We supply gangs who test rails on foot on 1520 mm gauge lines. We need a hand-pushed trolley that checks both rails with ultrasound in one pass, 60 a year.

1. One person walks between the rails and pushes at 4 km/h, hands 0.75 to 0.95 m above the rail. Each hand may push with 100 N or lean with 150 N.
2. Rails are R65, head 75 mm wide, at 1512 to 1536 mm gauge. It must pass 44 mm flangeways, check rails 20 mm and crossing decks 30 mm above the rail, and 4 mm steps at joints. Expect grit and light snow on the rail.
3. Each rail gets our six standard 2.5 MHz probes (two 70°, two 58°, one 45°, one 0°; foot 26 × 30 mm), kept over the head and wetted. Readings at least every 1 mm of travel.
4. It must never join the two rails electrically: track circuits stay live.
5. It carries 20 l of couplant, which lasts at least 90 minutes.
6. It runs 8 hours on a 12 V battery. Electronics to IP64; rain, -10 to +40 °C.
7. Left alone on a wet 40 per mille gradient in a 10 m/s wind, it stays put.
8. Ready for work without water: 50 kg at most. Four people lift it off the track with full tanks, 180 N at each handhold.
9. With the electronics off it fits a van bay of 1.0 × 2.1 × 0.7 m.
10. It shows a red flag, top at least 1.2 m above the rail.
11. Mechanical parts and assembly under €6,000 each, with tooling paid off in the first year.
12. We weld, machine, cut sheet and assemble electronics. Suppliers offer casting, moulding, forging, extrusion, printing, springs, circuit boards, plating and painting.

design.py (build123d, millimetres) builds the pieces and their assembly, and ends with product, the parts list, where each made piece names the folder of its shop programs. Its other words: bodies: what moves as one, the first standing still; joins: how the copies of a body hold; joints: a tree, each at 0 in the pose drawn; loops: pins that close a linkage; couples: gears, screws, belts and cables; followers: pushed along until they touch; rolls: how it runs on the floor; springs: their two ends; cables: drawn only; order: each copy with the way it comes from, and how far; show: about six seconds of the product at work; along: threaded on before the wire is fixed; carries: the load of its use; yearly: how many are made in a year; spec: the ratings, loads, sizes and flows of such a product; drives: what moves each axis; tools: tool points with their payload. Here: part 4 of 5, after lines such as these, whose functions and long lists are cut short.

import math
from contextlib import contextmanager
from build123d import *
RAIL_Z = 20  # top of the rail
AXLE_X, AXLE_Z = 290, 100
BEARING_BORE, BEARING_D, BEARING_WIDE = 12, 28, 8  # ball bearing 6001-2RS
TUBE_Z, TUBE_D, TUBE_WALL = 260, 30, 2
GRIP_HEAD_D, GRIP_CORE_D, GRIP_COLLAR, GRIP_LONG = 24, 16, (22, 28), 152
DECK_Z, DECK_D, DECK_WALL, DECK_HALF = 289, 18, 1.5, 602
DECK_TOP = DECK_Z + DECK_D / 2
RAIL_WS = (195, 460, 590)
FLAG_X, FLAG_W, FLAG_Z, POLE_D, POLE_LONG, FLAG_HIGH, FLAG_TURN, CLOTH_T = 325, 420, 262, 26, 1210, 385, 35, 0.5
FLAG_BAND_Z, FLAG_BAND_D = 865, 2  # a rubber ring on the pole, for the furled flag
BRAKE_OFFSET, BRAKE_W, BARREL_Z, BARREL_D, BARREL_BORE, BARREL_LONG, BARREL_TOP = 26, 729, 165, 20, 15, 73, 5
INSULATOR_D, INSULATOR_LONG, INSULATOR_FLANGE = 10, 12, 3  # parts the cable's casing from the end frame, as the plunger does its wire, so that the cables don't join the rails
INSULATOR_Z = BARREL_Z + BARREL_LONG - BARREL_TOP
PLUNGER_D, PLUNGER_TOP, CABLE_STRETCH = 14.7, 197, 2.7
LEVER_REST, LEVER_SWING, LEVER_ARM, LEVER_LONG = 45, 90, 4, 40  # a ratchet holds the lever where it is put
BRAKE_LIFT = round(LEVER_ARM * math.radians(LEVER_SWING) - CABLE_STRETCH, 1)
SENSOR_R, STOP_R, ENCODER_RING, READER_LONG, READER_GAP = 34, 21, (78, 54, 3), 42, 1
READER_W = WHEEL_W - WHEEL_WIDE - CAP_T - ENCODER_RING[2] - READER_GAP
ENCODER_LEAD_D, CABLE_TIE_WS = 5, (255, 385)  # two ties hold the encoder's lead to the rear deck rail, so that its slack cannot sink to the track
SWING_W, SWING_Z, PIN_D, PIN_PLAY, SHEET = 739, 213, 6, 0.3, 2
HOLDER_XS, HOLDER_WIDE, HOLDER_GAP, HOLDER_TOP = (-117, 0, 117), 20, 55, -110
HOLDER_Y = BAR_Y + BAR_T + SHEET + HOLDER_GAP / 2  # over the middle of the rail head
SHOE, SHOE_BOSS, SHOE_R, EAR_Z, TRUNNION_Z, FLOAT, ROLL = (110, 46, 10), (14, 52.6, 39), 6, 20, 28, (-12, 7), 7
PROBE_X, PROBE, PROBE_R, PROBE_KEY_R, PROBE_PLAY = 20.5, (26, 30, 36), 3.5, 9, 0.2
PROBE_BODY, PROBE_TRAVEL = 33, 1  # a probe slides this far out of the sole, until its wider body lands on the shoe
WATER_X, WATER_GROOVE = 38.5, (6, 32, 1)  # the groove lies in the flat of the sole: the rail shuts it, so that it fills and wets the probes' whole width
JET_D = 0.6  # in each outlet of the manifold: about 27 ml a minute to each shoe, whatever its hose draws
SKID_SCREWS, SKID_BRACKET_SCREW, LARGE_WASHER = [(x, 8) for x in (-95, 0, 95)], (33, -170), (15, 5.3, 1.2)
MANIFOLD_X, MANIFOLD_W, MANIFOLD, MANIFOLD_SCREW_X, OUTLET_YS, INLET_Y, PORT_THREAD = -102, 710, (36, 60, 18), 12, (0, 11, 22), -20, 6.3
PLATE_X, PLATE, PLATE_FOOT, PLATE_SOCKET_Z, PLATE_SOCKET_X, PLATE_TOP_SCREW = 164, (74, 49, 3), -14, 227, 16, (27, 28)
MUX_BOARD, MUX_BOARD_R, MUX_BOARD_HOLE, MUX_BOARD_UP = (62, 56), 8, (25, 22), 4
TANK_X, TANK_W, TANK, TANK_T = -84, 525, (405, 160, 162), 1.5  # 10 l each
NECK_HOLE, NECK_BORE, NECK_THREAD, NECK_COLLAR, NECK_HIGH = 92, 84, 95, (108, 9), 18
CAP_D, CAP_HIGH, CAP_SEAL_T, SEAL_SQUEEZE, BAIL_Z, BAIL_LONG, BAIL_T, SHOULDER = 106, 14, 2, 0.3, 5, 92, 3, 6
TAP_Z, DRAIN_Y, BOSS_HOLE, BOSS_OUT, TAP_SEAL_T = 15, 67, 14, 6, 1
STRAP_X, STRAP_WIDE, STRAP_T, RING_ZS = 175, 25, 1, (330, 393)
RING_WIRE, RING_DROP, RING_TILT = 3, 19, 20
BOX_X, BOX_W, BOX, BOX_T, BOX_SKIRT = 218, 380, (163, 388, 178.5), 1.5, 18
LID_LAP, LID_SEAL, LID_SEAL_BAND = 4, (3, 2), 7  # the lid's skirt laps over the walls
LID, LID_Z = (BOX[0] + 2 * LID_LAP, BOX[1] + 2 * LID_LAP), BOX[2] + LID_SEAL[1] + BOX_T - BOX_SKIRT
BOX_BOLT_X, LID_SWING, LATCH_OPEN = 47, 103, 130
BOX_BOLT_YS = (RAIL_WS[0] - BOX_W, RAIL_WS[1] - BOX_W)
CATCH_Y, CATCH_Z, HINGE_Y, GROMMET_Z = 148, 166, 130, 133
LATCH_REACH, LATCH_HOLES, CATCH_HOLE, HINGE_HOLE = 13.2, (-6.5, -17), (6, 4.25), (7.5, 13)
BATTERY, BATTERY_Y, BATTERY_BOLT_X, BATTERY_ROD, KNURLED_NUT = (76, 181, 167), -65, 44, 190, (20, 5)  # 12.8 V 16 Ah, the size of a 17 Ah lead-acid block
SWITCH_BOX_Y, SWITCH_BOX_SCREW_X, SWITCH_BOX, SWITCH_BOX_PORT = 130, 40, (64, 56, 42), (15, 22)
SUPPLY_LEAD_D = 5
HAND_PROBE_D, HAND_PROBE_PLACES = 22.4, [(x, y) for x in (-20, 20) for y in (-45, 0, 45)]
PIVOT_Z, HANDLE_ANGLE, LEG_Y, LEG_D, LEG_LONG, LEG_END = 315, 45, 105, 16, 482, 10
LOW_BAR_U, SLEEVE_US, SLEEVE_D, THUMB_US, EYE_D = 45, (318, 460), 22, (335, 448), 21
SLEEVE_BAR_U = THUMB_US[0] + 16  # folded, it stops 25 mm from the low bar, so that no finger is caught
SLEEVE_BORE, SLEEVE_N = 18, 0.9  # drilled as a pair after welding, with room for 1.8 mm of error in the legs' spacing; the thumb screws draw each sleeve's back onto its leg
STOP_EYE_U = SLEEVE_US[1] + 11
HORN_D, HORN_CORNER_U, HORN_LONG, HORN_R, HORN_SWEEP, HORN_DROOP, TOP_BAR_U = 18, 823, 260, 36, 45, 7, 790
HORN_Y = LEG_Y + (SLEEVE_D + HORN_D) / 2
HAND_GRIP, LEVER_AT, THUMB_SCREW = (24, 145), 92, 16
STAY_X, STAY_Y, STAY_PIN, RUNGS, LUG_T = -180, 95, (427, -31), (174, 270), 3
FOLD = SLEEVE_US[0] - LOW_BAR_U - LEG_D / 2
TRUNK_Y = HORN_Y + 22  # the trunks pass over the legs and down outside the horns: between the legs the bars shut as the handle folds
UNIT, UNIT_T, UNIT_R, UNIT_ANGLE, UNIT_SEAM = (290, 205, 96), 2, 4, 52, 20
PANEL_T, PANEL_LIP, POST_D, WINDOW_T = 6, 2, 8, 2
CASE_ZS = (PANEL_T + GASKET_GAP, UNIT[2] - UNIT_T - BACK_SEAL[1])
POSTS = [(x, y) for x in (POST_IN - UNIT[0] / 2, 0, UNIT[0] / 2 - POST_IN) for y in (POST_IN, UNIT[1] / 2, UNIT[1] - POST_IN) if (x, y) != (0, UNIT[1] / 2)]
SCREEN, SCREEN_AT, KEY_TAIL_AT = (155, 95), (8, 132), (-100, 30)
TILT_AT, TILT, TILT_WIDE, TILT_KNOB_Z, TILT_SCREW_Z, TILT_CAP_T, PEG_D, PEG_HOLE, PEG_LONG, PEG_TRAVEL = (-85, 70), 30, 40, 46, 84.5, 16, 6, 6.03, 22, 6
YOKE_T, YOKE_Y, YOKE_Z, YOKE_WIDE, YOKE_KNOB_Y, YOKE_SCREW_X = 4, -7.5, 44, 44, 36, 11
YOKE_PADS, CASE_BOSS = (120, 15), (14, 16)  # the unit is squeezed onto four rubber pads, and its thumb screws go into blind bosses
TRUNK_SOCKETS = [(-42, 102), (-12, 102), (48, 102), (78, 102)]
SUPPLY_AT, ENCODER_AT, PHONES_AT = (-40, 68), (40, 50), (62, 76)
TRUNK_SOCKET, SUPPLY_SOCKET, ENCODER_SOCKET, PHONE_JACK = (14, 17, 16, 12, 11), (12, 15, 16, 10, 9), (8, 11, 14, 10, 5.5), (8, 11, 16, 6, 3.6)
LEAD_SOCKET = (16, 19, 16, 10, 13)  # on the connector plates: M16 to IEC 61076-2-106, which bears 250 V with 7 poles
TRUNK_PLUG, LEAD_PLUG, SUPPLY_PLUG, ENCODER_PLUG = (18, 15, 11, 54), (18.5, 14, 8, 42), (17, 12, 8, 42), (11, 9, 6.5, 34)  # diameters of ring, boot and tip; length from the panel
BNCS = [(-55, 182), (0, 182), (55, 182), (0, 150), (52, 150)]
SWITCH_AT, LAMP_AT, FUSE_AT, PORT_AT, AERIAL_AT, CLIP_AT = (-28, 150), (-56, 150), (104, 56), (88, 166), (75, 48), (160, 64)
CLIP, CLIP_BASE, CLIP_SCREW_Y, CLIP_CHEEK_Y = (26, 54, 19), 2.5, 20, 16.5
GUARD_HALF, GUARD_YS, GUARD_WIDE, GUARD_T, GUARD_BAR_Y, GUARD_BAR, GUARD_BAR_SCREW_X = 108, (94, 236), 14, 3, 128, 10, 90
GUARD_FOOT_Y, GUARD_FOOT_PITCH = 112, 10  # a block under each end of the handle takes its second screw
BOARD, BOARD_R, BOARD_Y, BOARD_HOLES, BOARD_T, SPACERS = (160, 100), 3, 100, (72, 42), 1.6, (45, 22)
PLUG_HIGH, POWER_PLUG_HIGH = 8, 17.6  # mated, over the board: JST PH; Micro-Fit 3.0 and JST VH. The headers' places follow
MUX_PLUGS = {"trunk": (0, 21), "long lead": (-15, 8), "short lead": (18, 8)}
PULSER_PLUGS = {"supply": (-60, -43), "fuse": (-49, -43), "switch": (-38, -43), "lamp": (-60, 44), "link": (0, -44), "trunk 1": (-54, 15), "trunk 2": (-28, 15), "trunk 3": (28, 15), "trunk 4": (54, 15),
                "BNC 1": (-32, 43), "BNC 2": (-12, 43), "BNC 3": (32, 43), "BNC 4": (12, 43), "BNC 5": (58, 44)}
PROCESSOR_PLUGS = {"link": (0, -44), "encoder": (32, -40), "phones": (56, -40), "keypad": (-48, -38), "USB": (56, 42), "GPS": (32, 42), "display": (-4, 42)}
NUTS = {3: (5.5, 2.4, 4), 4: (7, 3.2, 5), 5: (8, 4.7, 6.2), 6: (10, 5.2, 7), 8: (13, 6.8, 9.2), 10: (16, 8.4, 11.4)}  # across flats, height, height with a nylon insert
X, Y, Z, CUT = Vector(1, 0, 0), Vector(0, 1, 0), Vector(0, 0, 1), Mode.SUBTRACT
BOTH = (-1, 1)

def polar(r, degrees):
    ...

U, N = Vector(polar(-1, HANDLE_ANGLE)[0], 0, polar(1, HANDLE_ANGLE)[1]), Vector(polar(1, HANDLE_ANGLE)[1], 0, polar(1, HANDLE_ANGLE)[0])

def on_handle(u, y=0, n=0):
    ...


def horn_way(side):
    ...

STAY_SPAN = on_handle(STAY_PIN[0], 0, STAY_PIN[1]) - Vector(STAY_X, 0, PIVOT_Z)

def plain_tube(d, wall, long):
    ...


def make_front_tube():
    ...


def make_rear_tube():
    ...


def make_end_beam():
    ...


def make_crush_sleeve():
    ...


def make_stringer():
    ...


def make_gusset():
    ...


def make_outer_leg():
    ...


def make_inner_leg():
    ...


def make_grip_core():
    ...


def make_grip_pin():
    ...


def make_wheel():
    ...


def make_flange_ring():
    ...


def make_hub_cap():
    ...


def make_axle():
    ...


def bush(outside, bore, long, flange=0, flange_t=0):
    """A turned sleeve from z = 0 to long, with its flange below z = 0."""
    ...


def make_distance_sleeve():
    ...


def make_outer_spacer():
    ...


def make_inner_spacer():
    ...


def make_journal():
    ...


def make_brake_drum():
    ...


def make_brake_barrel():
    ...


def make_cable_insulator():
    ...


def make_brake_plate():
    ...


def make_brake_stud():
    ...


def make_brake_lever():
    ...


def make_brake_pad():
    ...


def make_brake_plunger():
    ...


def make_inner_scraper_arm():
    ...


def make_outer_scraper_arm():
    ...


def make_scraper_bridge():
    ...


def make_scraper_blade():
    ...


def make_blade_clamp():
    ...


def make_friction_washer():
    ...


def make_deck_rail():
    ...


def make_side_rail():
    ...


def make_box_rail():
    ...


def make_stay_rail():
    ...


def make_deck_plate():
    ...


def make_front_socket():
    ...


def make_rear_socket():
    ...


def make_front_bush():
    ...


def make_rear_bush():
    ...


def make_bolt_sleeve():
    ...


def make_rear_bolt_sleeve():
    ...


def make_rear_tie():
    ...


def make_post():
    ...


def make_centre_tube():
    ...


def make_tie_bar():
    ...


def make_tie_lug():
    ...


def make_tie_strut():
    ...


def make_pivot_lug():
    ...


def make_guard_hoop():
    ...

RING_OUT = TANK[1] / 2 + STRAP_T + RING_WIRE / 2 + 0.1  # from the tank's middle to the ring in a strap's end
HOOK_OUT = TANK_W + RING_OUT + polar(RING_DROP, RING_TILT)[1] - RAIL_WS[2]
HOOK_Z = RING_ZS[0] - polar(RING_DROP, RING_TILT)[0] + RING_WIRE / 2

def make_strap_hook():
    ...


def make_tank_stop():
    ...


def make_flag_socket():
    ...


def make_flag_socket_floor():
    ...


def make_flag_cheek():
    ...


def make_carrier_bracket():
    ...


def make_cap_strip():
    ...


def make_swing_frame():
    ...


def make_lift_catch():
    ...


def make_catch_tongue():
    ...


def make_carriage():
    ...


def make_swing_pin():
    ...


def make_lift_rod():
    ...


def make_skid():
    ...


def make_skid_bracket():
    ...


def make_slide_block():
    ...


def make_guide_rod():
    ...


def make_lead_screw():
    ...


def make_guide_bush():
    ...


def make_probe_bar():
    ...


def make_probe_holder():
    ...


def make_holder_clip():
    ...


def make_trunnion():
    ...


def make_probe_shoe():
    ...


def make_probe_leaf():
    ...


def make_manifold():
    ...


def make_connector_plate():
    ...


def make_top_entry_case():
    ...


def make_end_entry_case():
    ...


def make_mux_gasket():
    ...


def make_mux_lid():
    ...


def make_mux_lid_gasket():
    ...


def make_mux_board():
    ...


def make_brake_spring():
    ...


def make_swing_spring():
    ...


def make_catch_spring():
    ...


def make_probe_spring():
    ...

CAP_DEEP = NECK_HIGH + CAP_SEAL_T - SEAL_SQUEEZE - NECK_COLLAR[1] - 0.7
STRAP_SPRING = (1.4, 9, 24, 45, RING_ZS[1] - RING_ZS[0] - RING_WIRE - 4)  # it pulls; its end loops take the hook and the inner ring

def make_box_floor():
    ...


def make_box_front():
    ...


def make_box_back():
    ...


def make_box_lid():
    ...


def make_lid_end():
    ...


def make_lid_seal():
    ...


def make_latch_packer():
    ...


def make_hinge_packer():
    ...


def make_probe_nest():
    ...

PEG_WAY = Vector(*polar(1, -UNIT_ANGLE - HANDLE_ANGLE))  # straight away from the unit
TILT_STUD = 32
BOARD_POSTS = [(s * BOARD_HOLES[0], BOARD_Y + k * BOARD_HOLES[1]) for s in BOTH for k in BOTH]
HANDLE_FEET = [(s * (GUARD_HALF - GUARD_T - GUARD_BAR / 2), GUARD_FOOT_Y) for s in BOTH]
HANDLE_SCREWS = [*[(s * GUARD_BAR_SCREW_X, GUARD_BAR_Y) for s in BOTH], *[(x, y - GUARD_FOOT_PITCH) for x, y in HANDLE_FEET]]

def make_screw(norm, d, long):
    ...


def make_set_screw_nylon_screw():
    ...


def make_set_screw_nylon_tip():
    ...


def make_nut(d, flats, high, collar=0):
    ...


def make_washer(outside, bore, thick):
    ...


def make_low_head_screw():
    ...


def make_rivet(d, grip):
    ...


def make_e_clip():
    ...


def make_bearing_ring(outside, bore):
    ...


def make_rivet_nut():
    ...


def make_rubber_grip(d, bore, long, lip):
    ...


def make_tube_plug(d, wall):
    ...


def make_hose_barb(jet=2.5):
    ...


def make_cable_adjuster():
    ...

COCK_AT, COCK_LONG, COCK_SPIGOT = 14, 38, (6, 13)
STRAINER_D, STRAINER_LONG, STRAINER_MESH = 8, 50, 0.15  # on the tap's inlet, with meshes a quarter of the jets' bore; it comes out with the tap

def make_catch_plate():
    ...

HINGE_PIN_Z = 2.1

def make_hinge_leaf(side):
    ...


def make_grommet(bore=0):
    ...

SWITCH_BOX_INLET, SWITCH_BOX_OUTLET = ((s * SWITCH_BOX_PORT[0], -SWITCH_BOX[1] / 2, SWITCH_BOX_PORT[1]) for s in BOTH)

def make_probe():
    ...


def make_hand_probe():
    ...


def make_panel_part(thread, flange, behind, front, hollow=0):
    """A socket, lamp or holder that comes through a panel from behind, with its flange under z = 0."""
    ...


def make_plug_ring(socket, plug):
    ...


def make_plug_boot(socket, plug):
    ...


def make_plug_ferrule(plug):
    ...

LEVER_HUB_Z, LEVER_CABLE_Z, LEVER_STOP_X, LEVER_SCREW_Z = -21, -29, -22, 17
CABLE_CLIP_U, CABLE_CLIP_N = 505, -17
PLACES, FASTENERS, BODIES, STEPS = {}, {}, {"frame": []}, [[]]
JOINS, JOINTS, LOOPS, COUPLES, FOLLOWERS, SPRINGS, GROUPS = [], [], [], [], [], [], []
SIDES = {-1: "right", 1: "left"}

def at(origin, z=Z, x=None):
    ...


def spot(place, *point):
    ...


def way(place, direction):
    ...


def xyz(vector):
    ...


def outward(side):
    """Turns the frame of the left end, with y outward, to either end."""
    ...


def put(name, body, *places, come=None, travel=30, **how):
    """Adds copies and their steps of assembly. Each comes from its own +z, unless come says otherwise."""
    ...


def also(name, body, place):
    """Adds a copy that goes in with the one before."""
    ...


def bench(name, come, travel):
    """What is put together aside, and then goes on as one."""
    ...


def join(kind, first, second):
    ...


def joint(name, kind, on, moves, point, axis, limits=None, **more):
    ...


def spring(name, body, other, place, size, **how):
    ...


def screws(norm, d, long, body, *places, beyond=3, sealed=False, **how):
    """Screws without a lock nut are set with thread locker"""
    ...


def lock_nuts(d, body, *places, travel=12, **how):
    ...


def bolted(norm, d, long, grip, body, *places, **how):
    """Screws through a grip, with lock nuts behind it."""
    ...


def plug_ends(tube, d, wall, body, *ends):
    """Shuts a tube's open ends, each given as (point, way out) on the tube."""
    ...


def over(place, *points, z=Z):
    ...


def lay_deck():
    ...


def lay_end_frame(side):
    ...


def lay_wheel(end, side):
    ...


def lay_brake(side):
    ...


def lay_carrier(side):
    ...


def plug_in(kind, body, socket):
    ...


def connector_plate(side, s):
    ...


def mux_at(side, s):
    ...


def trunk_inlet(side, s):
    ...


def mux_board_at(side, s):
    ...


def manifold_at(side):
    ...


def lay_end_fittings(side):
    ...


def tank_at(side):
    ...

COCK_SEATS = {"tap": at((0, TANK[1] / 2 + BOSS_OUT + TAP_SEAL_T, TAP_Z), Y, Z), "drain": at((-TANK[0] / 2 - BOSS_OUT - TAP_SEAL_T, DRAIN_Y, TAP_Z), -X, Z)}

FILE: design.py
def lay_tank(side):
    label, tank = SIDES[side], tank_at(side)
    mouth, bail = tank * Pos(0, 0, TANK[2]), f"{label} tank bail"
    with bench(f"{label} tank", Z, 45):
        walls = [put("Tank trough", "frame", tank), put("Tank top", "frame", tank, travel=170)]
        join("weld", walls[1], [walls[0], put("Tank neck", "frame", mouth)])
        for wall, seat in zip(walls, COCK_SEATS.values()):
            join("weld", wall, put("Tap boss", "frame", tank * seat * at((0, 0, -BOSS_OUT - TAP_SEAL_T), -Z), come=way(tank * seat, Z)))
        for name, seat in COCK_SEATS.items():
            cock = f"{label} {name}"
            put("Tap seal", "frame", tank * seat * Pos(0, 0, -TAP_SEAL_T))
            with bench(cock, way(tank * seat, Z), STRAINER_LONG + 12):
                pair = [put("Cock body", "frame", tank * seat), also("Cock plug", cock, tank * seat)]
                if name == "tap":
                    join("press", pair[0], put("Tap strainer", "frame", tank * seat, come=way(tank * seat, -Z), travel=10))
            joint(cock, "hinge", "frame", cock, spot(tank * seat, 0, 0, COCK_AT), Z, (0, 90), holds_by=pair)
        put("Cap seal", "frame", mouth * Pos(0, 0, NECK_HIGH))
        put("Tank cap", "frame", mouth * Pos(0, 0, NECK_HIGH + CAP_SEAL_T - SEAL_SQUEEZE - CAP_DEEP))
        pivot = at(spot(mouth, 0, 0, BAIL_Z), Z, -Y)
        with bench(bail, Z, 30):
            join("glue", put("Tank bail", bail, pivot), put("Bail grip", bail, pivot * Pos(0, BAIL_LONG - BAIL_T / 2, 0), come=-Z))
        put("Shoulder screw", "frame", *[pivot * at((s * NECK_COLLAR[0] / 2, 0, 0), s * X) for s in BOTH], travel=10)
        joint(bail, "hinge", "frame", bail, pivot.position, -Y, (0, 180), holds_by="hand")
    for s in BOTH:
        outer, inner = (tank * Pos(s * STRAP_X, k * RING_OUT, z - DECK_TOP) * Rot(k * RING_TILT, 0, 0) for k, z in zip((1, -1), RING_ZS))
        put("Strap ring", "frame", outer, path=[[0, 0, -2.2], [0, side * 25, -2.2]])
        put("Strap ring", "frame", inner, come=-side * Y)
        spring("Strap spring", "frame", "frame", Pos(outer.position.X, side * (RAIL_WS[1] - HOOK_OUT), HOOK_Z + 4), STRAP_SPRING, come=-side * Y)
        strap = put("Tank strap", "frame", mouth * Pos(s * STRAP_X, 0, 0), in_place="threaded")
        join("rests", strap, walls[1])  # its spring draws it tight over the tank


def rivets(d, grip, body, *places):
    FASTENERS[f"Rivet {d}x{grip}"] = {"bought": f"RIVET {d}x{grip}"}
    return put(f"Rivet {d}x{grip}", body, *places, travel=grip + 6)


def box_at(side):
    return Pos(BOX_X, side * BOX_W, DECK_TOP)


def lay_box(side):
    (_, long, high), label, box = BOX, SIDES[side], box_at(side)
    lid, floor, opened, catches = f"{label} lid", box * outward(side), {}, []
    hinges = [box * at((-LID[0] / 2, s * HINGE_Y, LID_Z), -X, Z) for s in BOTH]
    latches = [box * at((LID[0] / 2, s * CATCH_Y, CATCH_Z - LATCH_REACH), X, Z) for s in BOTH]
    with bench(f"{label} box", Z, 30):
        tray, front = put("Box floor", "frame", floor), put("Box front", "frame", box)
        join("weld", put("Box back", "frame", box), [tray, front])
        join("weld", tray, front)
        for s in BOTH:
            join("snap", front, put("Lead grommet" if (side, s) == (1, -1) else "Grommet", "frame", box * at((0, s * long / 2, GROMMET_Z), s * Y), travel=8))
        if side > 0:
            grip, unit = BOX_T + BATTERY[2] + LUG_T, box * Pos(0, SWITCH_BOX_Y, BOX_T)
            feet = over(box, *[(s * BATTERY_BOLT_X, BATTERY_Y, BOX_T) for s in BOTH])
            put("Nut M5", "frame", *feet, travel=high)
            put("Battery rod", "frame", *[foot * Pos(0, 0, grip + KNURLED_NUT[1]) for foot in feet], travel=BATTERY_ROD)
            lock_nuts(5, "frame", *[foot * at((0, 0, -BOX_T), -Z, X) for foot in feet], travel=15)
            put("Switching unit", "frame", unit, travel=high)
            bolted("ISO7045", 4, 10, BOX_T + 2.5, "frame", *over(unit, *[(s * SWITCH_BOX_SCREW_X, 0, 2.5) for s in BOTH]))
            put("Battery", "frame", box * Pos(0, BATTERY_Y, BOX_T), travel=high + 5)
            put("Battery bar", "frame", box * Pos(0, BATTERY_Y, BOX_T + BATTERY[2]))
            put("Knurled nut", "frame", *[foot * Pos(0, 0, grip - BOX_T) for foot in feet], travel=10)
            plug_in("Supply", "frame", unit * at(SWITCH_BOX_INLET, -Y))
        else:
            nest = put("Probe nest", "frame", box * Pos(0, 0, BOX_T), travel=high)
            join("glue", nest, tray)
            join("press", nest, put("Hand probe", "frame", *over(box, *[(*p, BOX_T) for p in HAND_PROBE_PLACES]), travel=high))  # the foam grips them lightly, and they are drawn out by hand
    bolted("ISO7045", 5, 30, BOX_T + DECK_D, "frame", *over(floor, *[(s * BOX_BOLT_X, y, BOX_T) for s in BOTH for y in BOX_BOLT_YS]))
    with bench(lid, Z, 30):
        cover = put("Box lid", lid, box * Pos(0, 0, LID_Z))
        join("weld", cover, put("Lid end", lid, *over(box, *[(0, s * (LID[1] - BOX_T) / 2, LID_Z) for s in BOTH]), come=-Z))
        for hinge, latch in zip(hinges, latches):
            put("Hinge lid leaf", lid, hinge)
            also("Hinge box leaf", "frame", hinge)
            rivets(3, 2.5, lid, *over(hinge, *[(HINGE_HOLE[0], s * HINGE_HOLE[1], 1) for s in BOTH]))
            keeper = put("Catch plate", lid, latch * Pos(LATCH_REACH, 0, 0))
            catches.append([keeper, *rivets(2.5, 2.3, lid, *over(latch, *[(LATCH_REACH + CATCH_HOLE[0], s * CATCH_HOLE[1], 0.8) for s in BOTH]))])
        join("glue", cover, put("Lid seal", lid, box * Pos(0, 0, high + LID_SEAL[1]), come=-Z))
    for k, (hinge, latch) in enumerate(zip(hinges, latches), 1):
        lever, bail = f"{label} latch {k}", f"{label} latch bail {k}"
        put("Hinge packer", "frame", hinge, come=Y, travel=45)
        rivets(3, 2.5 + LID_LAP, "frame", *over(hinge, *[(-HINGE_HOLE[0], s * HINGE_HOLE[1], 1) for s in BOTH]))
        put("Latch packer", "frame", latch)
        put("Latch base", "frame", latch, path=[[0, 0, 1.5], [15, 0, 1.5]])
        also("Latch lever", lever, latch)
        loop = also("Latch bail", bail, latch)
        FOLLOWERS.append({"joint": bail, "between": [loop, *catches[k - 1], front, cover], "pushed": True})
        rivets(2.5, 2.3 + LID_LAP, "frame", *over(latch, *[(x, 0, 0.8) for x in LATCH_HOLES]))
        joint(lever, "hinge", "frame", lever, spot(latch, 0, 0, 5), way(latch, Y), (0, LATCH_OPEN), holds_by=[loop, catches[k - 1][0]])  # it stays shut because its bail pulls past centre
        joint(bail, "hinge", lever, bail, spot(latch, -4, 0, 3.6), way(latch, -Y), (0, 180))
        opened[lever] = LATCH_OPEN
    joint(lid, "hinge", "frame", lid, spot(hinges[0], 0, 0, HINGE_PIN_Z), -Y, (0, LID_SWING), after=opened, holds_by="hand")


def lever_at(side):
    along = horn_way(side)
    return at(on_handle(HORN_CORNER_U, side * HORN_Y) + along * LEVER_AT, Z - along * along.Z, along)


def lay_handle():
    with bench("handle", Z, 40):
        legs = [put("Lower leg", "handle", at(on_handle(0, -LEG_Y), U, Y))]
        bar = put("Low bar", "handle", at(on_handle(LOW_BAR_U), Y, U))
        legs.append(put("Lower leg", "handle", at(on_handle(0, LEG_Y), U, Y), come=Y))
        join("weld", bar, legs)
        with bench("upper handle", U, 195):
            bars = [put("Sleeve bar", "slide", at(on_handle(SLEEVE_BAR_U, 0, SLEEVE_N), Y, U))]
            for side in BOTH:
                sleeve = put("Leg sleeve", "slide", at(on_handle(SLEEVE_US[0], side * LEG_Y, SLEEVE_N), U, N), come=side * Y)
                horn = put("Horn", "slide", at(on_handle(SLEEVE_US[0], side * HORN_Y), U, horn_way(side) - U * U.dot(horn_way(side))), come=side * Y)
                if side < 0:
                    bars.append(put("Top bar", "slide", at(on_handle(TOP_BAR_U), Y, U)))
                join("weld", horn, bars[1])
                join("weld", sleeve, [bars[0], horn, put("Stay lug", "slide", at(on_handle(STAY_PIN[0], side * LEG_Y, STAY_PIN[1]), Y, U), come=-N),
                                      *put("Thumb boss", "slide", *[at(on_handle(u, side * LEG_Y, SLEEVE_N + SLEEVE_BORE / 2 + 0.1), N) for u in THUMB_US])])
            join("glue", bars[1], put("Tilt peg", "slide", at(on_handle(TOP_BAR_U), Y, U) * at(PEG_WAY * (0.5 - HORN_D / 2), PEG_WAY)))
        put("Stop eye", "handle", *[at(on_handle(STOP_EYE_U, side * LEG_Y), U, Y) for side in BOTH], travel=45)
        bolted("ISO7045", 4, 30, EYE_D, "handle", *[at(on_handle(STOP_EYE_U, side * LEG_Y, EYE_D / 2), N) for side in BOTH])
        for leg in legs:
            plug_ends(leg, LEG_D, TUBE_WALL, "handle", ((0, 0, -LEG_END), -Z), ((0, 0, LEG_LONG), Z))
        thumbs = put("Leg thumb screw", "slide", *[at(on_handle(u, side * LEG_Y, LEG_D / 2 + THUMB_SCREW), N) for side in BOTH for u in THUMB_US], travel=18)
        for side in BOTH:
            lever, along, mount = f"{SIDES[side]} brake lever", horn_way(side), lever_at(side)
            horn = f"Horn-{(side + 3) // 2}"
            plug_ends(horn, HORN_D, TUBE_WALL, "slide", ((0, 0, 0), -Z))
            ratchet = [put("Lever mount", "slide", mount, come=along, travel=HORN_LONG - LEVER_AT + 25), also("Lever blade", lever, mount * Rot(0, 0, -side * LEVER_REST))]
            join("clamp", horn, ratchet[0])
            screws("ISO4762", 4, 12, "slide", mount * at((0, 5, LEVER_SCREW_Z), Y))
            join("press", horn, put("Hand grip", "slide", at(on_handle(HORN_CORNER_U, side * HORN_Y) + along * (HORN_LONG - HAND_GRIP[1]), along), travel=HAND_GRIP[1] + 5))
            join("snap", horn, put("Cable clip", "slide", at(on_handle(CABLE_CLIP_U, side * HORN_Y), -side * U, N), come=side * Y))
            joint(lever, "hinge", "slide", lever, spot(mount, 0, 0, LEVER_HUB_Z), way(mount, -side * Z), (0, LEVER_SWING), holds_by=ratchet)
            COUPLES.append({"follows": f"{SIDES[side]} brake", "drive": lever, "ratio": BRAKE_LIFT / LEVER_SWING, "cable": True})
    lugs = LEG_D + 2 * LUG_T + 0.6
    bolted("ISO4017", 6, 35, lugs, "frame", *[at(on_handle(0, side * (LEG_Y + lugs / 2)), side * Y) for side in BOTH])
    foot, up = Vector(STAY_X, 0, PIVOT_Z), STAY_SPAN.normalized()
    with bench("stay", -N, 40):
        rungs = put("Stay rung", "stay", *[at(foot + up * d, Y, up) for d in RUNGS])
        for leg in [put("Stay leg", "stay", at(foot + Y * side * STAY_Y, up, Y), come=side * Y) for side in BOTH]:
            join("weld", leg, rungs)
            plug_ends(leg, LEG_D, DECK_WALL, "stay", ((0, 0, -LEG_END), -Z), ((0, 0, round(STAY_SPAN.length) + LEG_END), Z))
    STEPS[-1][-1]["from"] = xyz((-X + Z).normalized())
    bolted("ISO4017", 6, 35, lugs, "frame", *[at(foot + Y * side * (STAY_Y + lugs / 2), side * Y) for side in BOTH])
    put("Wave washer", "slide", *[at(foot + STAY_SPAN + Y * side * (STAY_Y + LEG_D / 2), side * Y) for side in BOTH], come=-X)
    bolted("ISO4017", 6, 30, LEG_Y + LUG_T / 2 - STAY_Y + LEG_D / 2, "slide", *[at(foot + STAY_SPAN + Y * side * (LEG_Y + LUG_T / 2), side * Y) for side in BOTH])
    joint("handle", "hinge", "frame", "handle", on_handle(0), Y, (-18, 3))
    joint("fold", "slide", "handle", "slide", on_handle(SLEEVE_US[0]), -U, (0, FOLD), holds_by=[thumbs[0], legs[0]])
    joint("stay", "hinge", "frame", "stay", foot, Y, (0, 54))
    LOOPS.append({"between": ["stay", "slide"], "at": xyz(foot + STAY_SPAN), "axis": [0, 1, 0]})


FACE = at(on_handle(TOP_BAR_U), (polar(1, UNIT_ANGLE)[1], 0, -polar(1, UNIT_ANGLE)[0]), Y) * Pos(0, -TILT_AT[0], -TILT_AT[1])
BACK = FACE * Pos(0, 0, UNIT[2] - UNIT_T)  # the back plate's inner face


def lay_unit():
    up, back, body = way(FACE, Y), way(FACE, Z), "unit"
    with bench("unit stand", up, 20):
        put("Tilt block", body, FACE)
        yoke = put("Yoke", body, FACE, come=up)
        join("glue", yoke, put("Yoke pad", body, *over(FACE, *[(s * YOKE_PADS[0], YOKE_Y + YOKE_T, YOKE_Z + k * YOKE_PADS[1]) for s in BOTH for k in BOTH], z=-Y), come=up))
        screws("ISO7380", 5, 12, body, *over(FACE, *[(s * YOKE_SCREW_X, YOKE_Y + YOKE_T, YOKE_Z) for s in BOTH], z=Y))
    cap, under = put("Tilt cap", body, FACE, come=-up), TILT_AT[0] - 1 - TILT_CAP_T
    screws("ISO4762", 5, 30, body, FACE * at((0, under, TILT_SCREW_Z), -Y))
    put("Tilt knob", body, FACE * at((0, under, TILT_KNOB_Z), -Y), travel=TILT_STUD + 3)
    joint("tilt", "hinge", "slide", body, on_handle(TOP_BAR_U), Y, (-TILT, TILT), holds_by=[cap, "Top bar-1"])
    with bench("electronic unit", up, 60):
        case = [put("Case top", body, FACE), put("Case bottom", body, FACE, come=-up)]
        join("weld", *case)
        for x, y in POSTS:
            join("weld", case[y < UNIT_SEAM], put("Case post", body, FACE * Pos(x, y, CASE_ZS[0]), travel=90))
        join("weld", case[0], put("Case boss", body, *[FACE * at((s * (UNIT[0] / 2 - UNIT_T), YOKE_KNOB_Y, YOKE_Z), -s * X) for s in BOTH], travel=5))
        put("GPS aerial", body, FACE * at((AERIAL_AT[0], UNIT[1], AERIAL_AT[1]), Y), travel=14)
        put("Panel nut M12", body, FACE * at((AERIAL_AT[0], UNIT[1] - UNIT_T, AERIAL_AT[1]), -Y), travel=12)
        clip = FACE * at((-UNIT[0] / 2, *CLIP_AT), -X, Z)
        put("Probe clip", body, clip)
        bolted("ISO7045", 3, 10, CLIP_BASE + UNIT_T, body, *over(clip, *[(0, s * CLIP_SCREW_Y, -UNIT_T) for s in BOTH], z=-Z), sealed=True, path=[xyz(way(clip, -Z) * 20), xyz(back * 60)])
        put("Case gasket", body, FACE * Pos(0, 0, PANEL_T), come=-back)
        put("Back seal", body, BACK)
        with bench("front panel", -back, 20):
            panel = put("Front panel", body, FACE)
            join("glue", panel, [put("Display", body, FACE * Pos(*SCREEN_AT, PANEL_T)), put("Window", body, FACE * Pos(*SCREEN_AT, -WINDOW_T), come=-back), put("Keypad", body, FACE, come=-back)])
        screws("ISO10642", 3, 12, body, *over(FACE, *[(*p, 0) for p in POSTS], z=-Z))
        with bench("back plate", back, 80):
            put("Back plate", body, BACK * Pos(0, 0, UNIT_T))
            for name, nut, points in (("Trunk socket", "M14", TRUNK_SOCKETS), ("Supply socket", "M12", [SUPPLY_AT]), ("Encoder socket", "M8", [ENCODER_AT]), ("Phone jack", "M8", [PHONES_AT]),
                                      ("BNC socket", "BNC", BNCS), ("Fuse holder", "M12", [FUSE_AT]), ("Power switch", "M6", [SWITCH_AT]), ("Lamp", "M6", [LAMP_AT])):
                put(name, body, *over(BACK, *[(*p, 0) for p in points]), come=-back, travel=22)
                if nut == "BNC":
                    put("Washer M10", body, *over(BACK, *[(*p, UNIT_T) for p in points]), travel=20)
                put(f"Panel nut {nut}", body, *over(BACK, *[(*p, UNIT_T + 2 * (nut == "BNC")) for p in points]), travel=20)
            put("USB port", body, BACK * Pos(*PORT_AT, UNIT_T), travel=20)
            screws("ISO7045", 3, 6, body, *over(BACK, *[(PORT_AT[0], PORT_AT[1] + s * 14, 0) for s in BOTH], z=-Z), sealed=True)
            put("Handle bar", body, BACK * Pos(0, GUARD_BAR_Y, UNIT_T))
            put("Handle foot", body, *[BACK * Pos(*p, UNIT_T) for p in HANDLE_FEET])
            screws("ISO7045", 4, 10, body, *over(BACK, *[(*p, 0) for p in HANDLE_SCREWS], z=-Z), sealed=True)
            handle = put("Unit handle", body, BACK * Pos(0, 0, UNIT_T))
            screws("ISO7045", 4, 10, body, *[BACK * at((s * GUARD_HALF, y, UNIT_T + GUARD_BAR / 2), s * X) for s in BOTH for y in (GUARD_BAR_Y, GUARD_FOOT_Y)])
            join("glue", handle, put("Handle grip", body, BACK * Pos(0, GUARD_YS[1], UNIT_T)))
            put("Board spacer", body, *over(BACK, *[(*p, 0) for p in BOARD_POSTS], z=-Z))
            screws("ISO7045", 3, 8, body, *over(BACK, *[(*p, UNIT_T) for p in BOARD_POSTS]), sealed=True)
            first, second = -SPACERS[0] - BOARD_T, -sum(SPACERS) - 2 * BOARD_T
            put("Pulser board", body, BACK * Pos(0, BOARD_Y, first), come=-back)
            put("Board standoff", body, *over(BACK, *[(*p, first) for p in BOARD_POSTS], z=-Z), travel=10)
            put("Processor board", body, BACK * Pos(0, BOARD_Y, second), come=-back)
            screws("ISO7045", 3, 6, body, *over(BACK, *[(*p, second) for p in BOARD_POSTS], z=-Z))
        screws("ISO7045", 3, 8, body, *over(BACK, *[(*p, UNIT_T) for p in POSTS]), sealed=True)
    put("Unit thumb screw", body, *[FACE * at((s * (UNIT[0] / 2 + 0.1 + YOKE_T), YOKE_KNOB_Y, YOKE_Z), s * X) for s in BOTH], travel=18)
    for kind, points in (("Trunk", TRUNK_SOCKETS), ("Supply", [SUPPLY_AT]), ("Encoder", [ENCODER_AT])):
        for point in points:
            plug_in(kind, body, BACK * Pos(*point, 0))


def lay_flag():
    with bench("flag", Z, 80):
        pole = put("Flag pole", "frame", Pos(FLAG_X, FLAG_W, FLAG_Z))
        join("press", pole, put("Flag band", "frame", Pos(FLAG_X, FLAG_W, FLAG_BAND_Z), travel=FLAG_Z + POLE_LONG - FLAG_BAND_Z + 5))
        join("glue", pole, put("Flag", "frame", Pos(FLAG_X, FLAG_W, FLAG_Z + POLE_LONG - FLAG_HIGH) * Rot(0, 0, FLAG_TURN), travel=FLAG_HIGH + 5))  # its hem is glued and tacked
    join("rests", pole, "Flag socket floor-1")


lay_deck()
WHEELS = []
for side in BOTH:
    lay_end_frame(side)
    WHEELS += [lay_wheel(end, side) for end in BOTH]
    lay_brake(side)
    lay_end_fittings(side)
    lay_carrier(side)
    lay_box(side)
    lay_tank(side)
lay_handle()
lay_unit()
join("tie", "Deck rail-1", put("Cable tie", "frame", *[at((-AXLE_X, w, DECK_Z), -Y, X) for w in CABLE_TIE_WS], in_place="tied"))
lay_flag()


# ---------------------------------------------------------------- cables and hoses
#
# Nothing is driven, so there is no stop button: springs set the two parking brakes when their levers are turned back.
# Pulser board: 5 V 1 A for the processor board, display and encoder; 5 V 0.1 A for the two receivers; 198 V 10 mA for the two 175 V spikes;
#   3.3 V 5 mA, +33 V and -197 V 0.3 mA to each multiplexer. Each trunk has its own limiter in the -197 V, which passes 1.5 mA at most, under the 2 mA that may be touched.
# Processor board: 3.3 V 0.3 A; display, keypad, USB port, GPS aerial, headphones, and the encoder on the left rear wheel by its own lead.
# Four trunks (12 poles: supplies, channel address, and a screened core each for spike and echo) go to the four multiplexers; each has a long lead to the
#   two probes of an outer shoe and a short one to a probe of the middle shoe (7 poles: six crystals, and both ground wires on the seventh). BNC sockets take the hand probes.
# Trunks (M14), supply (M12, T-coded), encoder (M8) and headphones (3.5 mm jack) cannot be plugged into each other's sockets.

CABLES = []
WHITE, CLEAR, DARK = "white plastic", "#cfd6e2 plastic", "black rubber"


def cable(d, finish, *stations):
    """A cable through stations (body, point), or (body, point, direction) where it leaves or enters something."""
    points = [Vector(*s[1]) for s in stations]
    through = []
    for k, station in enumerate(stations):
        heading = station[2] if len(station) > 2 else (points[k + 1] - points[k]).normalized() + (points[k] - points[k - 1]).normalized()
        through.append([station[0], xyz(points[k]), xyz(Vector(*heading).normalized())])
    CABLES.append({"d": d, "finish": finish, "through": through})


def leaving(body, place, z, sign=1):
    return body, spot(place, 0, 0, z), way(place, Z * sign)


def entering(body, place, z):
    return leaving(body, place, z, -1)


def into_plug(body, place, power=True):
    """The end of a wire at a board's header: it runs straight through a power plug's housing, down to its contact."""
    return [entering(body, place, z) for z in ((POWER_PLUG_HIGH, PLUG_HIGH) if power else (PLUG_HIGH,))]


def on(body, *points):
    return [(body, p) for p in points]


def bundle(y, lift):
    """The loop that hangs from the unit in front of the handle; y and lift set one cable off from the others."""
    return [("unit", (-58 + lift, 0.85 * y, 890)), ("slide", (-42 + lift, 0.5 * y, 775)), ("slide", (0 + lift, 0.36 * y, 680 + lift / 2)), ("slide", (66 + lift, 0.36 * y, 588 + lift)),
            ("handle", (160 + lift, 0.5 * y, 516 + lift))]


def over_leg(side, lift):
    """A trunk's way from the loop to the deck, clear of all that slides down the leg."""
    if side < 0:
        return [*on("handle", (240 + lift, -28 + lift / 2, 446 + lift / 2), (246 + lift, -LEG_Y, 418 - lift / 2), (204 + lift, -TRUNK_Y, 386 - lift / 2)), ("frame", (160, -TRUNK_Y - 8, 362 - 1.2 * lift))]
    return [*on("handle", (190 + lift, LEG_Y, 472), (168 + lift, TRUNK_Y, 434 - lift / 2)), ("frame", (137 + lift / 2, TRUNK_Y + 12 - lift / 2, 382 - lift))]


def lay_trunks():
    gap = (TANK_X + TANK[0] / 2 + BOX_X - BOX[0] / 2) / 2
    ends = {(-1, -1): [(136, -650, 356)], (-1, 1): [(100, -662, 312), (40, -680, 274), (-6, -690, 236)],
            (1, -1): [(84, 668, 336), (-20, 676, 356), (-124, 692, 362)], (1, 1): [(96, 660, 316), (48, 680, 290), (30, 690, 252)]}
    for k, (socket, ((side, s), points)) in enumerate(zip(TRUNK_SOCKETS, ends.items())):
        z, lift = 346 - 5 * s, 10 * (k % 2)
        cable(9, WHITE, leaving("unit", BACK * Pos(*socket, 0), TRUNK_PLUG[3]), *bundle(socket[0], lift), *over_leg(side, lift),
              ("frame", (gap, side * 200, z), side * Y), ("frame", (gap, side * 598, z), side * Y), *on("frame", *points), entering("frame", trunk_inlet(side, s), TRUNK_PLUG[3]))


def lay_leads():
    box, supply, encoder = box_at(1), BACK * Pos(*SUPPLY_AT, 0), BACK * Pos(*ENCODER_AT, 0)
    inlet, outlet = (box * Pos(0, SWITCH_BOX_Y, BOX_T) * at(port, -Y) for port in (SWITCH_BOX_INLET, SWITCH_BOX_OUTLET))
    for s, finish in zip(BOTH, ("black plastic", "red plastic")):
        terminal = spot(box, s * (BATTERY[0] / 2 - 12), BATTERY_Y + BATTERY[1] / 2 - 10.5, BATTERY[2] - 5)
        cable(3, finish, ("frame", terminal, Y), ("frame", terminal + Vector(0, 26, -45), -Z), entering("frame", inlet, SUPPLY_PLUG[3]))
    cable(SUPPLY_LEAD_D, WHITE, leaving("unit", supply, SUPPLY_PLUG[3]), *on("slide", (-78, -34, 860), (-54, -34, 770), (-6, -30, 672), (62, -30, 586)), *on("handle", (130, -20, 520), (190, 70, 452)),
          ("frame", spot(box, 0, -BOX[1] / 2 - 22, GROMMET_Z), Y), ("frame", spot(box, 0, 4 - BOX[1] / 2, GROMMET_Z), Y), ("frame", spot(box, 36, -170, GROMMET_Z - 3), X),
          ("frame", spot(box, 62, -135, 120), Y), ("frame", spot(box, 62, 10, 60), Y), entering("frame", outlet, SUPPLY_SOCKET[3]))
    reader = at((-AXLE_X, READER_W, AXLE_Z + SENSOR_R), -Y)
    tied = [("frame", (-AXLE_X + (DECK_D + ENCODER_LEAD_D) / 2, w, DECK_Z), Y) for w in CABLE_TIE_WS]
    cable(ENCODER_LEAD_D, WHITE, leaving("unit", encoder, ENCODER_PLUG[3]), *on("slide", (-84, 34, 850), (-56, 36, 765), (-8, 36, 672), (10, 44, 590)), *on("stay", (-30, 66, 470), (-168, 68, 356)),
          *on("frame", (-240, 110, 322), (-270, 195, 303)), *tied, *on("frame", (-266, 460, 272), (-244, 560, 250), (-280, 640, 165)), entering("frame", reader, READER_LONG))


def lay_brake_cable(side):
    mount, label, top = lever_at(side), SIDES[side], Vector(-AXLE_X - BRAKE_OFFSET, side * BRAKE_W, INSULATOR_Z + INSULATOR_LONG)
    along = way(mount, -X)
    run = [("slide", spot(mount, LEVER_STOP_X, 0, LEVER_CABLE_Z), along), *on("slide", (-262, side * 142, 805), (-160, side * 132, 716)), ("slide", on_handle(CABLE_CLIP_U, side * HORN_Y, CABLE_CLIP_N), -U),
           ("slide", (-58, side * 120, 590)), *on("frame", (-78, side * 116, 430), (-140, side * 135, 345), (-250, side * 150, 325), (-324, side * 185, 300), (-334, side * 300, 272), (-316, side * 600, 272), (-316, side * 704, 284)),
           ("frame", top + Z * 14, -Z)]
    cable(4, DARK, *run)
    cable(1.5, "steel", (f"{label} brake lever", spot(mount, 0, side * LEVER_ARM, LEVER_CABLE_Z), along), *run, (f"{label} brake", (top.X, top.Y, PLUNGER_TOP - 10), -Z))

def lay_probe_leads(side):
    end, w, top = outward(side), SWING_W + HOLDER_Y, RAIL_Z + PROBE[2] + 12

    def shoe(x):
        return f"{SIDES[side]} shoe {HOLDER_XS.index(x) + 1}"

    runs = ((1, 1, HOLDER_XS[2], 1, [(196, 818, 200), (202, 828, 158), (165, 806, 112)]), (1, -1, 0, 1, [(140, 820, 200), (110, 828, 152), (48, 804, 112)]),
            (-1, 1, 0, -1, [(-126, 816, 200), (-62, 816, 148)]), (-1, -1, HOLDER_XS[0], 1, [(-172, 822, 195), (-118, 826, 140)]))
    for s, k, x, probe, points in runs:
        cable(6, WHITE, leaving("frame", connector_plate(side, s) * Pos(-k * PLATE_SOCKET_X, 0, 0), LEAD_PLUG[3]), *on("frame", *[spot(end, *p) for p in points]),
              (shoe(x), spot(end, x + probe * PROBE_X, w, top), -Z))
    for x in HOLDER_XS[::2]:  # the outer shoes' second probes hang on their first
        cable(3, WHITE, (shoe(x), spot(end, x - PROBE_X, w, top), Z), (shoe(x), spot(end, x, w + 8, top + 52), way(end, X)), (shoe(x), spot(end, x + PROBE_X, w + PROBE_BODY / 2, top - 18), way(end, (-0.2, -1, -0.6))))
    block, tap = manifold_at(side), tank_at(side) * COCK_SEATS["tap"]
    feed = [(-60, -678, 303), (10, -680, 288), (78, -688, 296)] if side < 0 else [(-91, 678, 302)]
    cable(7, CLEAR, leaving("frame", tap, COCK_LONG), *on("frame", *feed), entering("frame", block * Pos(0, INLET_Y, 0), 18))
    for y, x in zip(OUTLET_YS, HOLDER_XS):
        barb = spot(end, x, w, RAIL_Z + SHOE[2] + 18) + X * WATER_X
        outlet = spot(block, 0, y, -MANIFOLD[2] - 18)
        middle = (outlet + barb) / 2
        round_catch = on("frame", spot(end, -72, 762, 168)) if x > 0 else []
        cable(6, CLEAR, ("frame", outlet, -Z), *round_catch, ("frame", (middle.X, side * (807 - y), 150 + y / 2)), (shoe(x), barb, -Z))  # its belly is the slack for swing, centring and float


def lay_inner_wires():
    for side in BOTH:
        for s in BOTH:
            header = {name: into_plug("frame", mux_board_at(side, s) * Pos(*place, BOARD_T)) for name, place in MUX_PLUGS.items()}
            loop = [(1, -9, -38), (2, 0, -46), (1, 6, -55)] if s < 0 else [(8, 4, -38), (2, 7, -53)]
            cable(1, "grey plastic", entering("frame", trunk_inlet(side, s), -TRUNK_SOCKET[2]), *on("frame", *[spot(mux_at(side, s), *p) for p in loop]), *header["trunk"])
            ways = ([(14, 8, -38), (0, 10, -47)], [(-14, 4, -38), (2, 6, -47)]) if s < 0 else ([(-15, 7, -39)], [(11, 8, -30), (15, 8, -43)])  # round the trunk's socket
            for k, name, points in zip((-s, s), ("long lead", "short lead"), ways):
                cable(1.5, "grey plastic", entering("frame", connector_plate(side, s) * Pos(k * PLATE_SOCKET_X, 0, 0), -LEAD_SOCKET[2]), *on("frame", *[spot(mux_at(side, s), *p) for p in points]), *header[name])

    def plug(board, name):
        plugs, z = ((PULSER_PLUGS, -SPACERS[0]), (PROCESSOR_PLUGS, -sum(SPACERS) - BOARD_T))[board]
        return into_plug("unit", BACK * Pos(plugs[name][0], BOARD_Y + plugs[name][1], z), power=not board and name not in ("lamp", "link", "BNC 5"))

    def panel(point, behind):
        return entering("unit", BACK * Pos(*point, 0), -behind)

    def inside(*points):
        return on("unit", *[spot(BACK, *p) for p in points])

    for k, socket in enumerate(TRUNK_SOCKETS, 1):
        cable(1.5, "grey plastic", panel(socket, TRUNK_SOCKET[2]), *plug(0, f"trunk {k}"))
    for k, socket in enumerate(BNCS, 1):
        cable(1.5, "grey plastic", panel(socket, 12), *plug(0, f"BNC {k}"))
    for point, behind, name, points in ((SUPPLY_AT, SUPPLY_SOCKET[2], "supply", []), (SWITCH_AT, 13, "switch", [(-28, 130, -21), (-28, 85, -16)]), (LAMP_AT, 12, "lamp", []),
                                        (FUSE_AT, 28, "fuse", [(93, 60, -34), (78, 68, -22), (-20, 62, -16)])):
        cable(2, "red plastic", panel(point, behind), *inside(*points), *plug(0, name))
    cable(1.5, "grey plastic", panel(ENCODER_AT, ENCODER_SOCKET[2]), *inside((36, 42, -44)), *plug(1, "encoder"))
    cable(1.5, "grey plastic", panel(PHONES_AT, PHONE_JACK[2]), *inside((60, 56, -32), (58, 43, -46)), *plug(1, "phones"))
    cable(1.5, "grey plastic", panel(PORT_AT, 14), *inside((72, 160, -48)), *plug(1, "USB"))
    cable(1.5, "grey plastic", ("unit", spot(FACE, AERIAL_AT[0], UNIT[1] - 10, AERIAL_AT[1]), way(FACE, -Y)), *inside((40, 160, -52)), *plug(1, "GPS"))
    cable(1, "grey plastic", (*plug(0, "link")[0][:2], way(BACK, Z)), *inside((0, 46, -30), (0, 40, -46)), *plug(1, "link"))
    cable(0.5, "orange plastic", ("unit", spot(FACE, SCREEN_AT[0], 175, PANEL_T + 8), way(FACE, Z)), *inside((4, 160, -54)), *plug(1, "display"))
    cable(0.5, "orange plastic", ("unit", spot(FACE, *KEY_TAIL_AT, 0), way(FACE, Z)), *inside((-90, 40, -60), (-60, 54, -52)), *plug(1, "keypad"))


lay_trunks()
lay_leads()
lay_inner_wires()
for side in BOTH:
    lay_brake_cable(side)
    lay_probe_leads(side)


def copies(name, piece):
    return [place * piece for place in PLACES[name]]


if __name__ == "__main__":
    assembly = Compound(children=[
        *copies("Deck rail", make_deck_rail()),  # Deck rail
        *copies("Box rail", make_box_rail()),  # Box rail
        *copies("Side rail", make_side_rail()),  # Side rail
        *copies("Stay rail", make_stay_rail()),  # Stay rail
        *copies("Deck plate", make_deck_plate()),  # Deck plate
        *copies("Pivot lug", make_pivot_lug()),  # Pivot lug
        *copies("Post", make_post()),  # Post
        *copies("Centre tube", make_centre_tube()),  # Centre tube
        *copies("Front socket", make_front_socket()),  # Front socket
        *copies("Tie lug", make_tie_lug()),  # Tie lug
        *copies("Rear socket", make_rear_socket()),  # Rear socket
        *copies("Guard hoop", make_guard_hoop()),  # Guard hoop
        *copies("Tank stop", make_tank_stop()),  # Tank stop
        *copies("Strap hook", make_strap_hook()),  # Strap hook
        *copies("Rear tie", make_rear_tie()),  # Rear tie
        *copies("Tie strut", make_tie_strut()),  # Tie strut
        *copies("Flag socket", make_flag_socket()),  # Flag socket
        *copies("Flag socket floor", make_flag_socket_floor()),  # Flag socket floor
        *copies("Flag cheek", make_flag_cheek()),  # Flag cheek
        *copies("Tube plug 14x1.5", make_tube_plug(14, 1.5)),  # Tube plug 14x1.5
        *copies("Tube plug 18x1.5", make_tube_plug(18, 1.5)),  # Tube plug 18x1.5
        *copies("Tie bar", make_tie_bar()),  # Tie bar
        *copies("Bolt M6x12", make_screw("ISO4017", 6, 12)),  # Bolt M6x12
        *copies("Front bush", make_front_bush()),  # Front bush
        *copies("Rear bush", make_rear_bush()),  # Rear bush
        *copies("End beam", make_end_beam()),  # End beam
        *copies("Rear tube", make_rear_tube()),  # Rear tube
        *copies("Stringer", make_stringer()),  # Stringer
        *copies("Front tube", make_front_tube()),  # Front tube
        *copies("Gusset", make_gusset()),  # Gusset
        *copies("Inner leg", make_inner_leg()),  # Inner leg
        *copies("Outer leg", make_outer_leg()),  # Outer leg
        *copies("Rivet nut", make_rivet_nut()),  # Rivet nut
        *copies("Tube plug 30x2", make_tube_plug(30, 2)),  # Tube plug 30x2
        *copies("Bolt sleeve", make_bolt_sleeve()),  # Bolt sleeve
        *copies("Bolt M6x55", make_screw("ISO4017", 6, 55)),  # Bolt M6x55
        *copies("Rear bolt sleeve", make_rear_bolt_sleeve()),  # Rear bolt sleeve
        *copies("Bolt M6x65", make_screw("ISO4017", 6, 65)),  # Bolt M6x65
        *copies("Washer M6", plain_tube(12, 2.8, 1.6)),  # Washer M6
        *copies("Lock nut M6", make_nut(6, *NUTS[6])),  # Lock nut M6
        *copies("Grip core", make_grip_core()),  # Grip core
        *copies("Carrying grip", make_rubber_grip(GRIP_HEAD_D, GRIP_CORE_D - 0.4, GRIP_LONG - GRIP_COLLAR[1], 1)),  # Carrying grip
        *copies("Grip pin", make_grip_pin()),  # Grip pin
        *copies("Bolt M6x45", make_screw("ISO4017", 6, 45)),  # Bolt M6x45
        *copies("Wheel", make_wheel()),  # Wheel
        *copies("Flange ring", make_flange_ring()),  # Flange ring
        *copies("Countersunk screw M4x10", make_screw("ISO10642", 4, 10)),  # Countersunk screw M4x10
        *copies("Distance sleeve", make_distance_sleeve()),  # Distance sleeve
        *copies("Bearing outer ring", make_bearing_ring(BEARING_D, 17.7)),  # Bearing outer ring
        *copies("Bearing inner ring", make_bearing_ring(17.1, BEARING_BORE)),  # Bearing inner ring
        *copies("Hub cap", make_hub_cap()),  # Hub cap
        *copies("Pan screw M4x12", make_screw("ISO7045", 4, 12)),  # Pan screw M4x12
        *copies("Brake drum", make_brake_drum()),  # Brake drum
        *copies("Outer spacer", make_outer_spacer()),  # Outer spacer
        *copies("Inner spacer", make_inner_spacer()),  # Inner spacer
        *copies("Journal", make_journal()),  # Journal
        *copies("Axle", make_axle()),  # Axle
        *copies("Washer M10", plain_tube(20, 4.75, 2)),  # Washer M10
        *copies("Lock nut M10", make_nut(10, *NUTS[10])),  # Lock nut M10
        *copies("Inner scraper arm", make_inner_scraper_arm()),  # Inner scraper arm
        *copies("Outer scraper arm", make_outer_scraper_arm()),  # Outer scraper arm
        *copies("Scraper bridge", make_scraper_bridge()),  # Scraper bridge
        *copies("Low head screw", make_low_head_screw()),  # Low head screw
        *copies("Scraper blade", make_scraper_blade()),  # Scraper blade
        *copies("Blade clamp", make_blade_clamp()),  # Blade clamp
        *copies("Pan screw M4x14", make_screw("ISO7045", 4, 14)),  # Pan screw M4x14
        *copies("Lock nut M4", make_nut(4, *NUTS[4])),  # Lock nut M4
        *copies("Friction washer", make_friction_washer()),  # Friction washer
        *copies("Nut M5", make_nut(5, *NUTS[5][:2])),  # Nut M5
        *copies("Cap screw M5x12", make_screw("ISO4762", 5, 12)),  # Cap screw M5x12
        *copies("Brake barrel", make_brake_barrel()),  # Brake barrel
        *copies("Brake plate", make_brake_plate()),  # Brake plate
        *copies("Cable insulator", make_cable_insulator()),  # Cable insulator
        *copies("Brake spring", make_brake_spring()),  # Brake spring
        *copies("Brake plunger", make_brake_plunger()),  # Brake plunger
        *copies("Brake stud", make_brake_stud()),  # Brake stud
        *copies("Brake lever", make_brake_lever()),  # Brake lever
        *copies("Brake pad", make_brake_pad()),  # Brake pad
        *copies("Cable adjuster", make_cable_adjuster()),  # Cable adjuster
        *copies("Manifold", make_manifold()),  # Manifold
        *copies("Sealing screw M5x5", make_screw("ISO7045", 5, 5)),  # Sealing screw M5x5
        *copies("Hose barb", make_hose_barb()),  # Hose barb
        *copies("Jet barb", make_hose_barb(JET_D)),  # Jet barb
        *copies("Cap screw M4x30", make_screw("ISO4762", 4, 30)),  # Cap screw M4x30
        *copies("Top entry case", make_top_entry_case()),  # Top entry case
        *copies("Trunk socket", make_panel_part(*TRUNK_SOCKET)),  # Trunk socket
        *copies("Panel nut M14", make_nut(14, 17, 2.5)),  # Panel nut M14
        *copies("Mux lid", make_mux_lid()),  # Mux lid
        *copies("Mux lid gasket", make_mux_lid_gasket()),  # Mux lid gasket
        *copies("Round spacer", bush(6, 3.2, MUX_BOARD_UP)),  # Round spacer
        *copies("Mux board", make_mux_board()),  # Mux board
        *copies("Mux gasket", make_mux_gasket()),  # Mux gasket
        *copies("Connector plate", make_connector_plate()),  # Connector plate
        *copies("Socket", make_panel_part(*LEAD_SOCKET)),  # Socket
        *copies("Panel nut M12", make_nut(12, 15, 2.5)),  # Panel nut M12
        *copies("Panel nut M16", make_nut(16, 18, 2.5)),  # Panel nut M16
        *copies("Pan screw M3x10", make_screw("ISO7045", 3, 10)),  # Pan screw M3x10
        *copies("Plug ring", make_plug_ring(LEAD_SOCKET, LEAD_PLUG)),  # Plug ring
        *copies("Lead plug boot", make_plug_boot(LEAD_SOCKET, LEAD_PLUG)),  # Lead plug boot
        *copies("Lead plug ferrule", make_plug_ferrule(LEAD_PLUG)),  # Lead plug ferrule
        *copies("Trunk plug ring", make_plug_ring(TRUNK_SOCKET, TRUNK_PLUG)),  # Trunk plug ring
        *copies("Trunk plug boot", make_plug_boot(TRUNK_SOCKET, TRUNK_PLUG)),  # Trunk plug boot
        *copies("Trunk plug ferrule", make_plug_ferrule(TRUNK_PLUG)),  # Trunk plug ferrule
        *copies("Supply plug ring", make_plug_ring(SUPPLY_SOCKET, SUPPLY_PLUG)),  # Supply plug ring
        *copies("Supply plug boot", make_plug_boot(SUPPLY_SOCKET, SUPPLY_PLUG)),  # Supply plug boot
        *copies("Supply plug ferrule", make_plug_ferrule(SUPPLY_PLUG)),  # Supply plug ferrule
        *copies("Encoder plug ring", make_plug_ring(ENCODER_SOCKET, ENCODER_PLUG)),  # Encoder plug ring
        *copies("Encoder plug boot", make_plug_boot(ENCODER_SOCKET, ENCODER_PLUG)),  # Encoder plug boot
        *copies("Encoder plug ferrule", make_plug_ferrule(ENCODER_PLUG)),  # Encoder plug ferrule
        *copies("End entry case", make_end_entry_case()),  # End entry case
        *copies("Carrier bracket", make_carrier_bracket()),  # Carrier bracket
        *copies("Swing spring", make_swing_spring()),  # Swing spring
        *copies("Swing frame", make_swing_frame()),  # Swing frame
        *copies("Nut M4", make_nut(4, *NUTS[4][:2])),  # Nut M4
        *copies("Pan screw M5x20", make_screw("ISO7045", 5, 20)),  # Pan screw M5x20
        *copies("Pan screw M5x16", make_screw("ISO7045", 5, 16)),  # Pan screw M5x16
        *copies("Catch spring", make_catch_spring()),  # Catch spring
        *copies("Lift catch", make_lift_catch()),  # Lift catch
        *copies("Catch tongue", make_catch_tongue()),  # Catch tongue
        *copies("Swing pin", make_swing_pin()),  # Swing pin
        *copies("E-clip", make_e_clip()),  # E-clip
        *copies("Carriage", make_carriage()),  # Carriage
        *copies("Lift rod", make_lift_rod()),  # Lift rod
        *copies("Skid", make_skid()),  # Skid
        *copies("Skid bracket", make_skid_bracket()),  # Skid bracket
        *copies("Large washer M5", make_washer(*LARGE_WASHER)),  # Large washer M5
        *copies("Button screw M5x16", make_screw("ISO7380", 5, 16)),  # Button screw M5x16
        *copies("Button screw M5x20", make_screw("ISO7380", 5, 20)),  # Button screw M5x20
        *copies("Pan screw M4x10", make_screw("ISO7045", 4, 10)),  # Pan screw M4x10
        *copies("Slide block", make_slide_block()),  # Slide block
        *copies("Guide bush", make_guide_bush()),  # Guide bush
        *copies("Cap screw M5x16", make_screw("ISO4762", 5, 16)),  # Cap screw M5x16
        *copies("Lead screw", make_lead_screw()),  # Lead screw
        *copies("Drag screw", make_set_screw_nylon_screw()),  # Drag screw
        *copies("Drag tip", make_set_screw_nylon_tip()),  # Drag tip
        *copies("Probe bar", make_probe_bar()),  # Probe bar
        *copies("Probe holder", make_probe_holder()),  # Probe holder
        *copies("Pan screw M4x16", make_screw("ISO7045", 4, 16)),  # Pan screw M4x16
        *copies("Probe shoe", make_probe_shoe()),  # Probe shoe
        *copies("Trunnion", make_trunnion()),  # Trunnion
        *copies("Probe 0", make_probe()),  # Probe 0
        *copies("Probe 45", make_probe()),  # Probe 45
        *copies("Probe 58", make_probe()),  # Probe 58
        *copies("Probe 70", make_probe()),  # Probe 70
        *copies("Probe leaf", make_probe_leaf()),  # Probe leaf
        *copies("Pan screw M3x5", make_screw("ISO7045", 3, 5)),  # Pan screw M3x5
        *copies("Probe spring", make_probe_spring()),  # Probe spring
        *copies("Button screw M5x40", make_screw("ISO7380", 5, 40)),  # Button screw M5x40
        *copies("Holder clip", make_holder_clip()),  # Holder clip
        *copies("Cap screw M3x10", make_screw("ISO4762", 3, 10)),  # Cap screw M3x10
        *copies("Lock nut M8", make_nut(8, *NUTS[8])),  # Lock nut M8
        *copies("Guide rod", make_guide_rod()),  # Guide rod
        *copies("Crush sleeve", make_crush_sleeve()),  # Crush sleeve
        *copies("Pan screw M5x30", make_screw("ISO7045", 5, 30)),  # Pan screw M5x30
        *copies("Lock nut M5", make_nut(5, *NUTS[5])),  # Lock nut M5
        *copies("Cap strip", make_cap_strip()),  # Cap strip
        *copies("Countersunk screw M4x20", make_screw("ISO10642", 4, 20)),  # Countersunk screw M4x20
        *copies("Box floor", make_box_floor()),  # Box floor
        *copies("Box front", make_box_front()),  # Box front
        *copies("Box back", make_box_back()),  # Box back
        *copies("Grommet", make_grommet()),  # Grommet
        *copies("Lead grommet", make_grommet(SUPPLY_LEAD_D)),  # Lead grommet
        *copies("Probe nest", make_probe_nest()),  # Probe nest
        *copies("Hand probe", make_hand_probe()),  # Hand probe
        *copies("Box lid", make_box_lid()),  # Box lid
        *copies("Lid end", make_lid_end()),  # Lid end
        *copies("Lid seal", make_lid_seal()),  # Lid seal
        *copies("Hinge packer", make_hinge_packer()),  # Hinge packer
        *copies("Latch packer", make_latch_packer()),  # Latch packer
        *copies("Hinge lid leaf", make_hinge_leaf(1)),  # Hinge lid leaf
        *copies("Hinge box leaf", make_hinge_leaf(-1)),  # Hinge box leaf
        *copies("Rivet 3x2.5", make_rivet(3, 2.5)),  # Rivet 3x2.5
        *copies("Rivet 3x6.5", make_rivet(3, 6.5)),  # Rivet 3x6.5
        *copies("Catch plate", make_catch_plate()),  # Catch plate
        *copies("Rivet 2.5x2.3", make_rivet(2.5, 2.3)),  # Rivet 2.5x2.3
        *copies("Rivet 2.5x6.3", make_rivet(2.5, 6.3)),  # Rivet 2.5x6.3
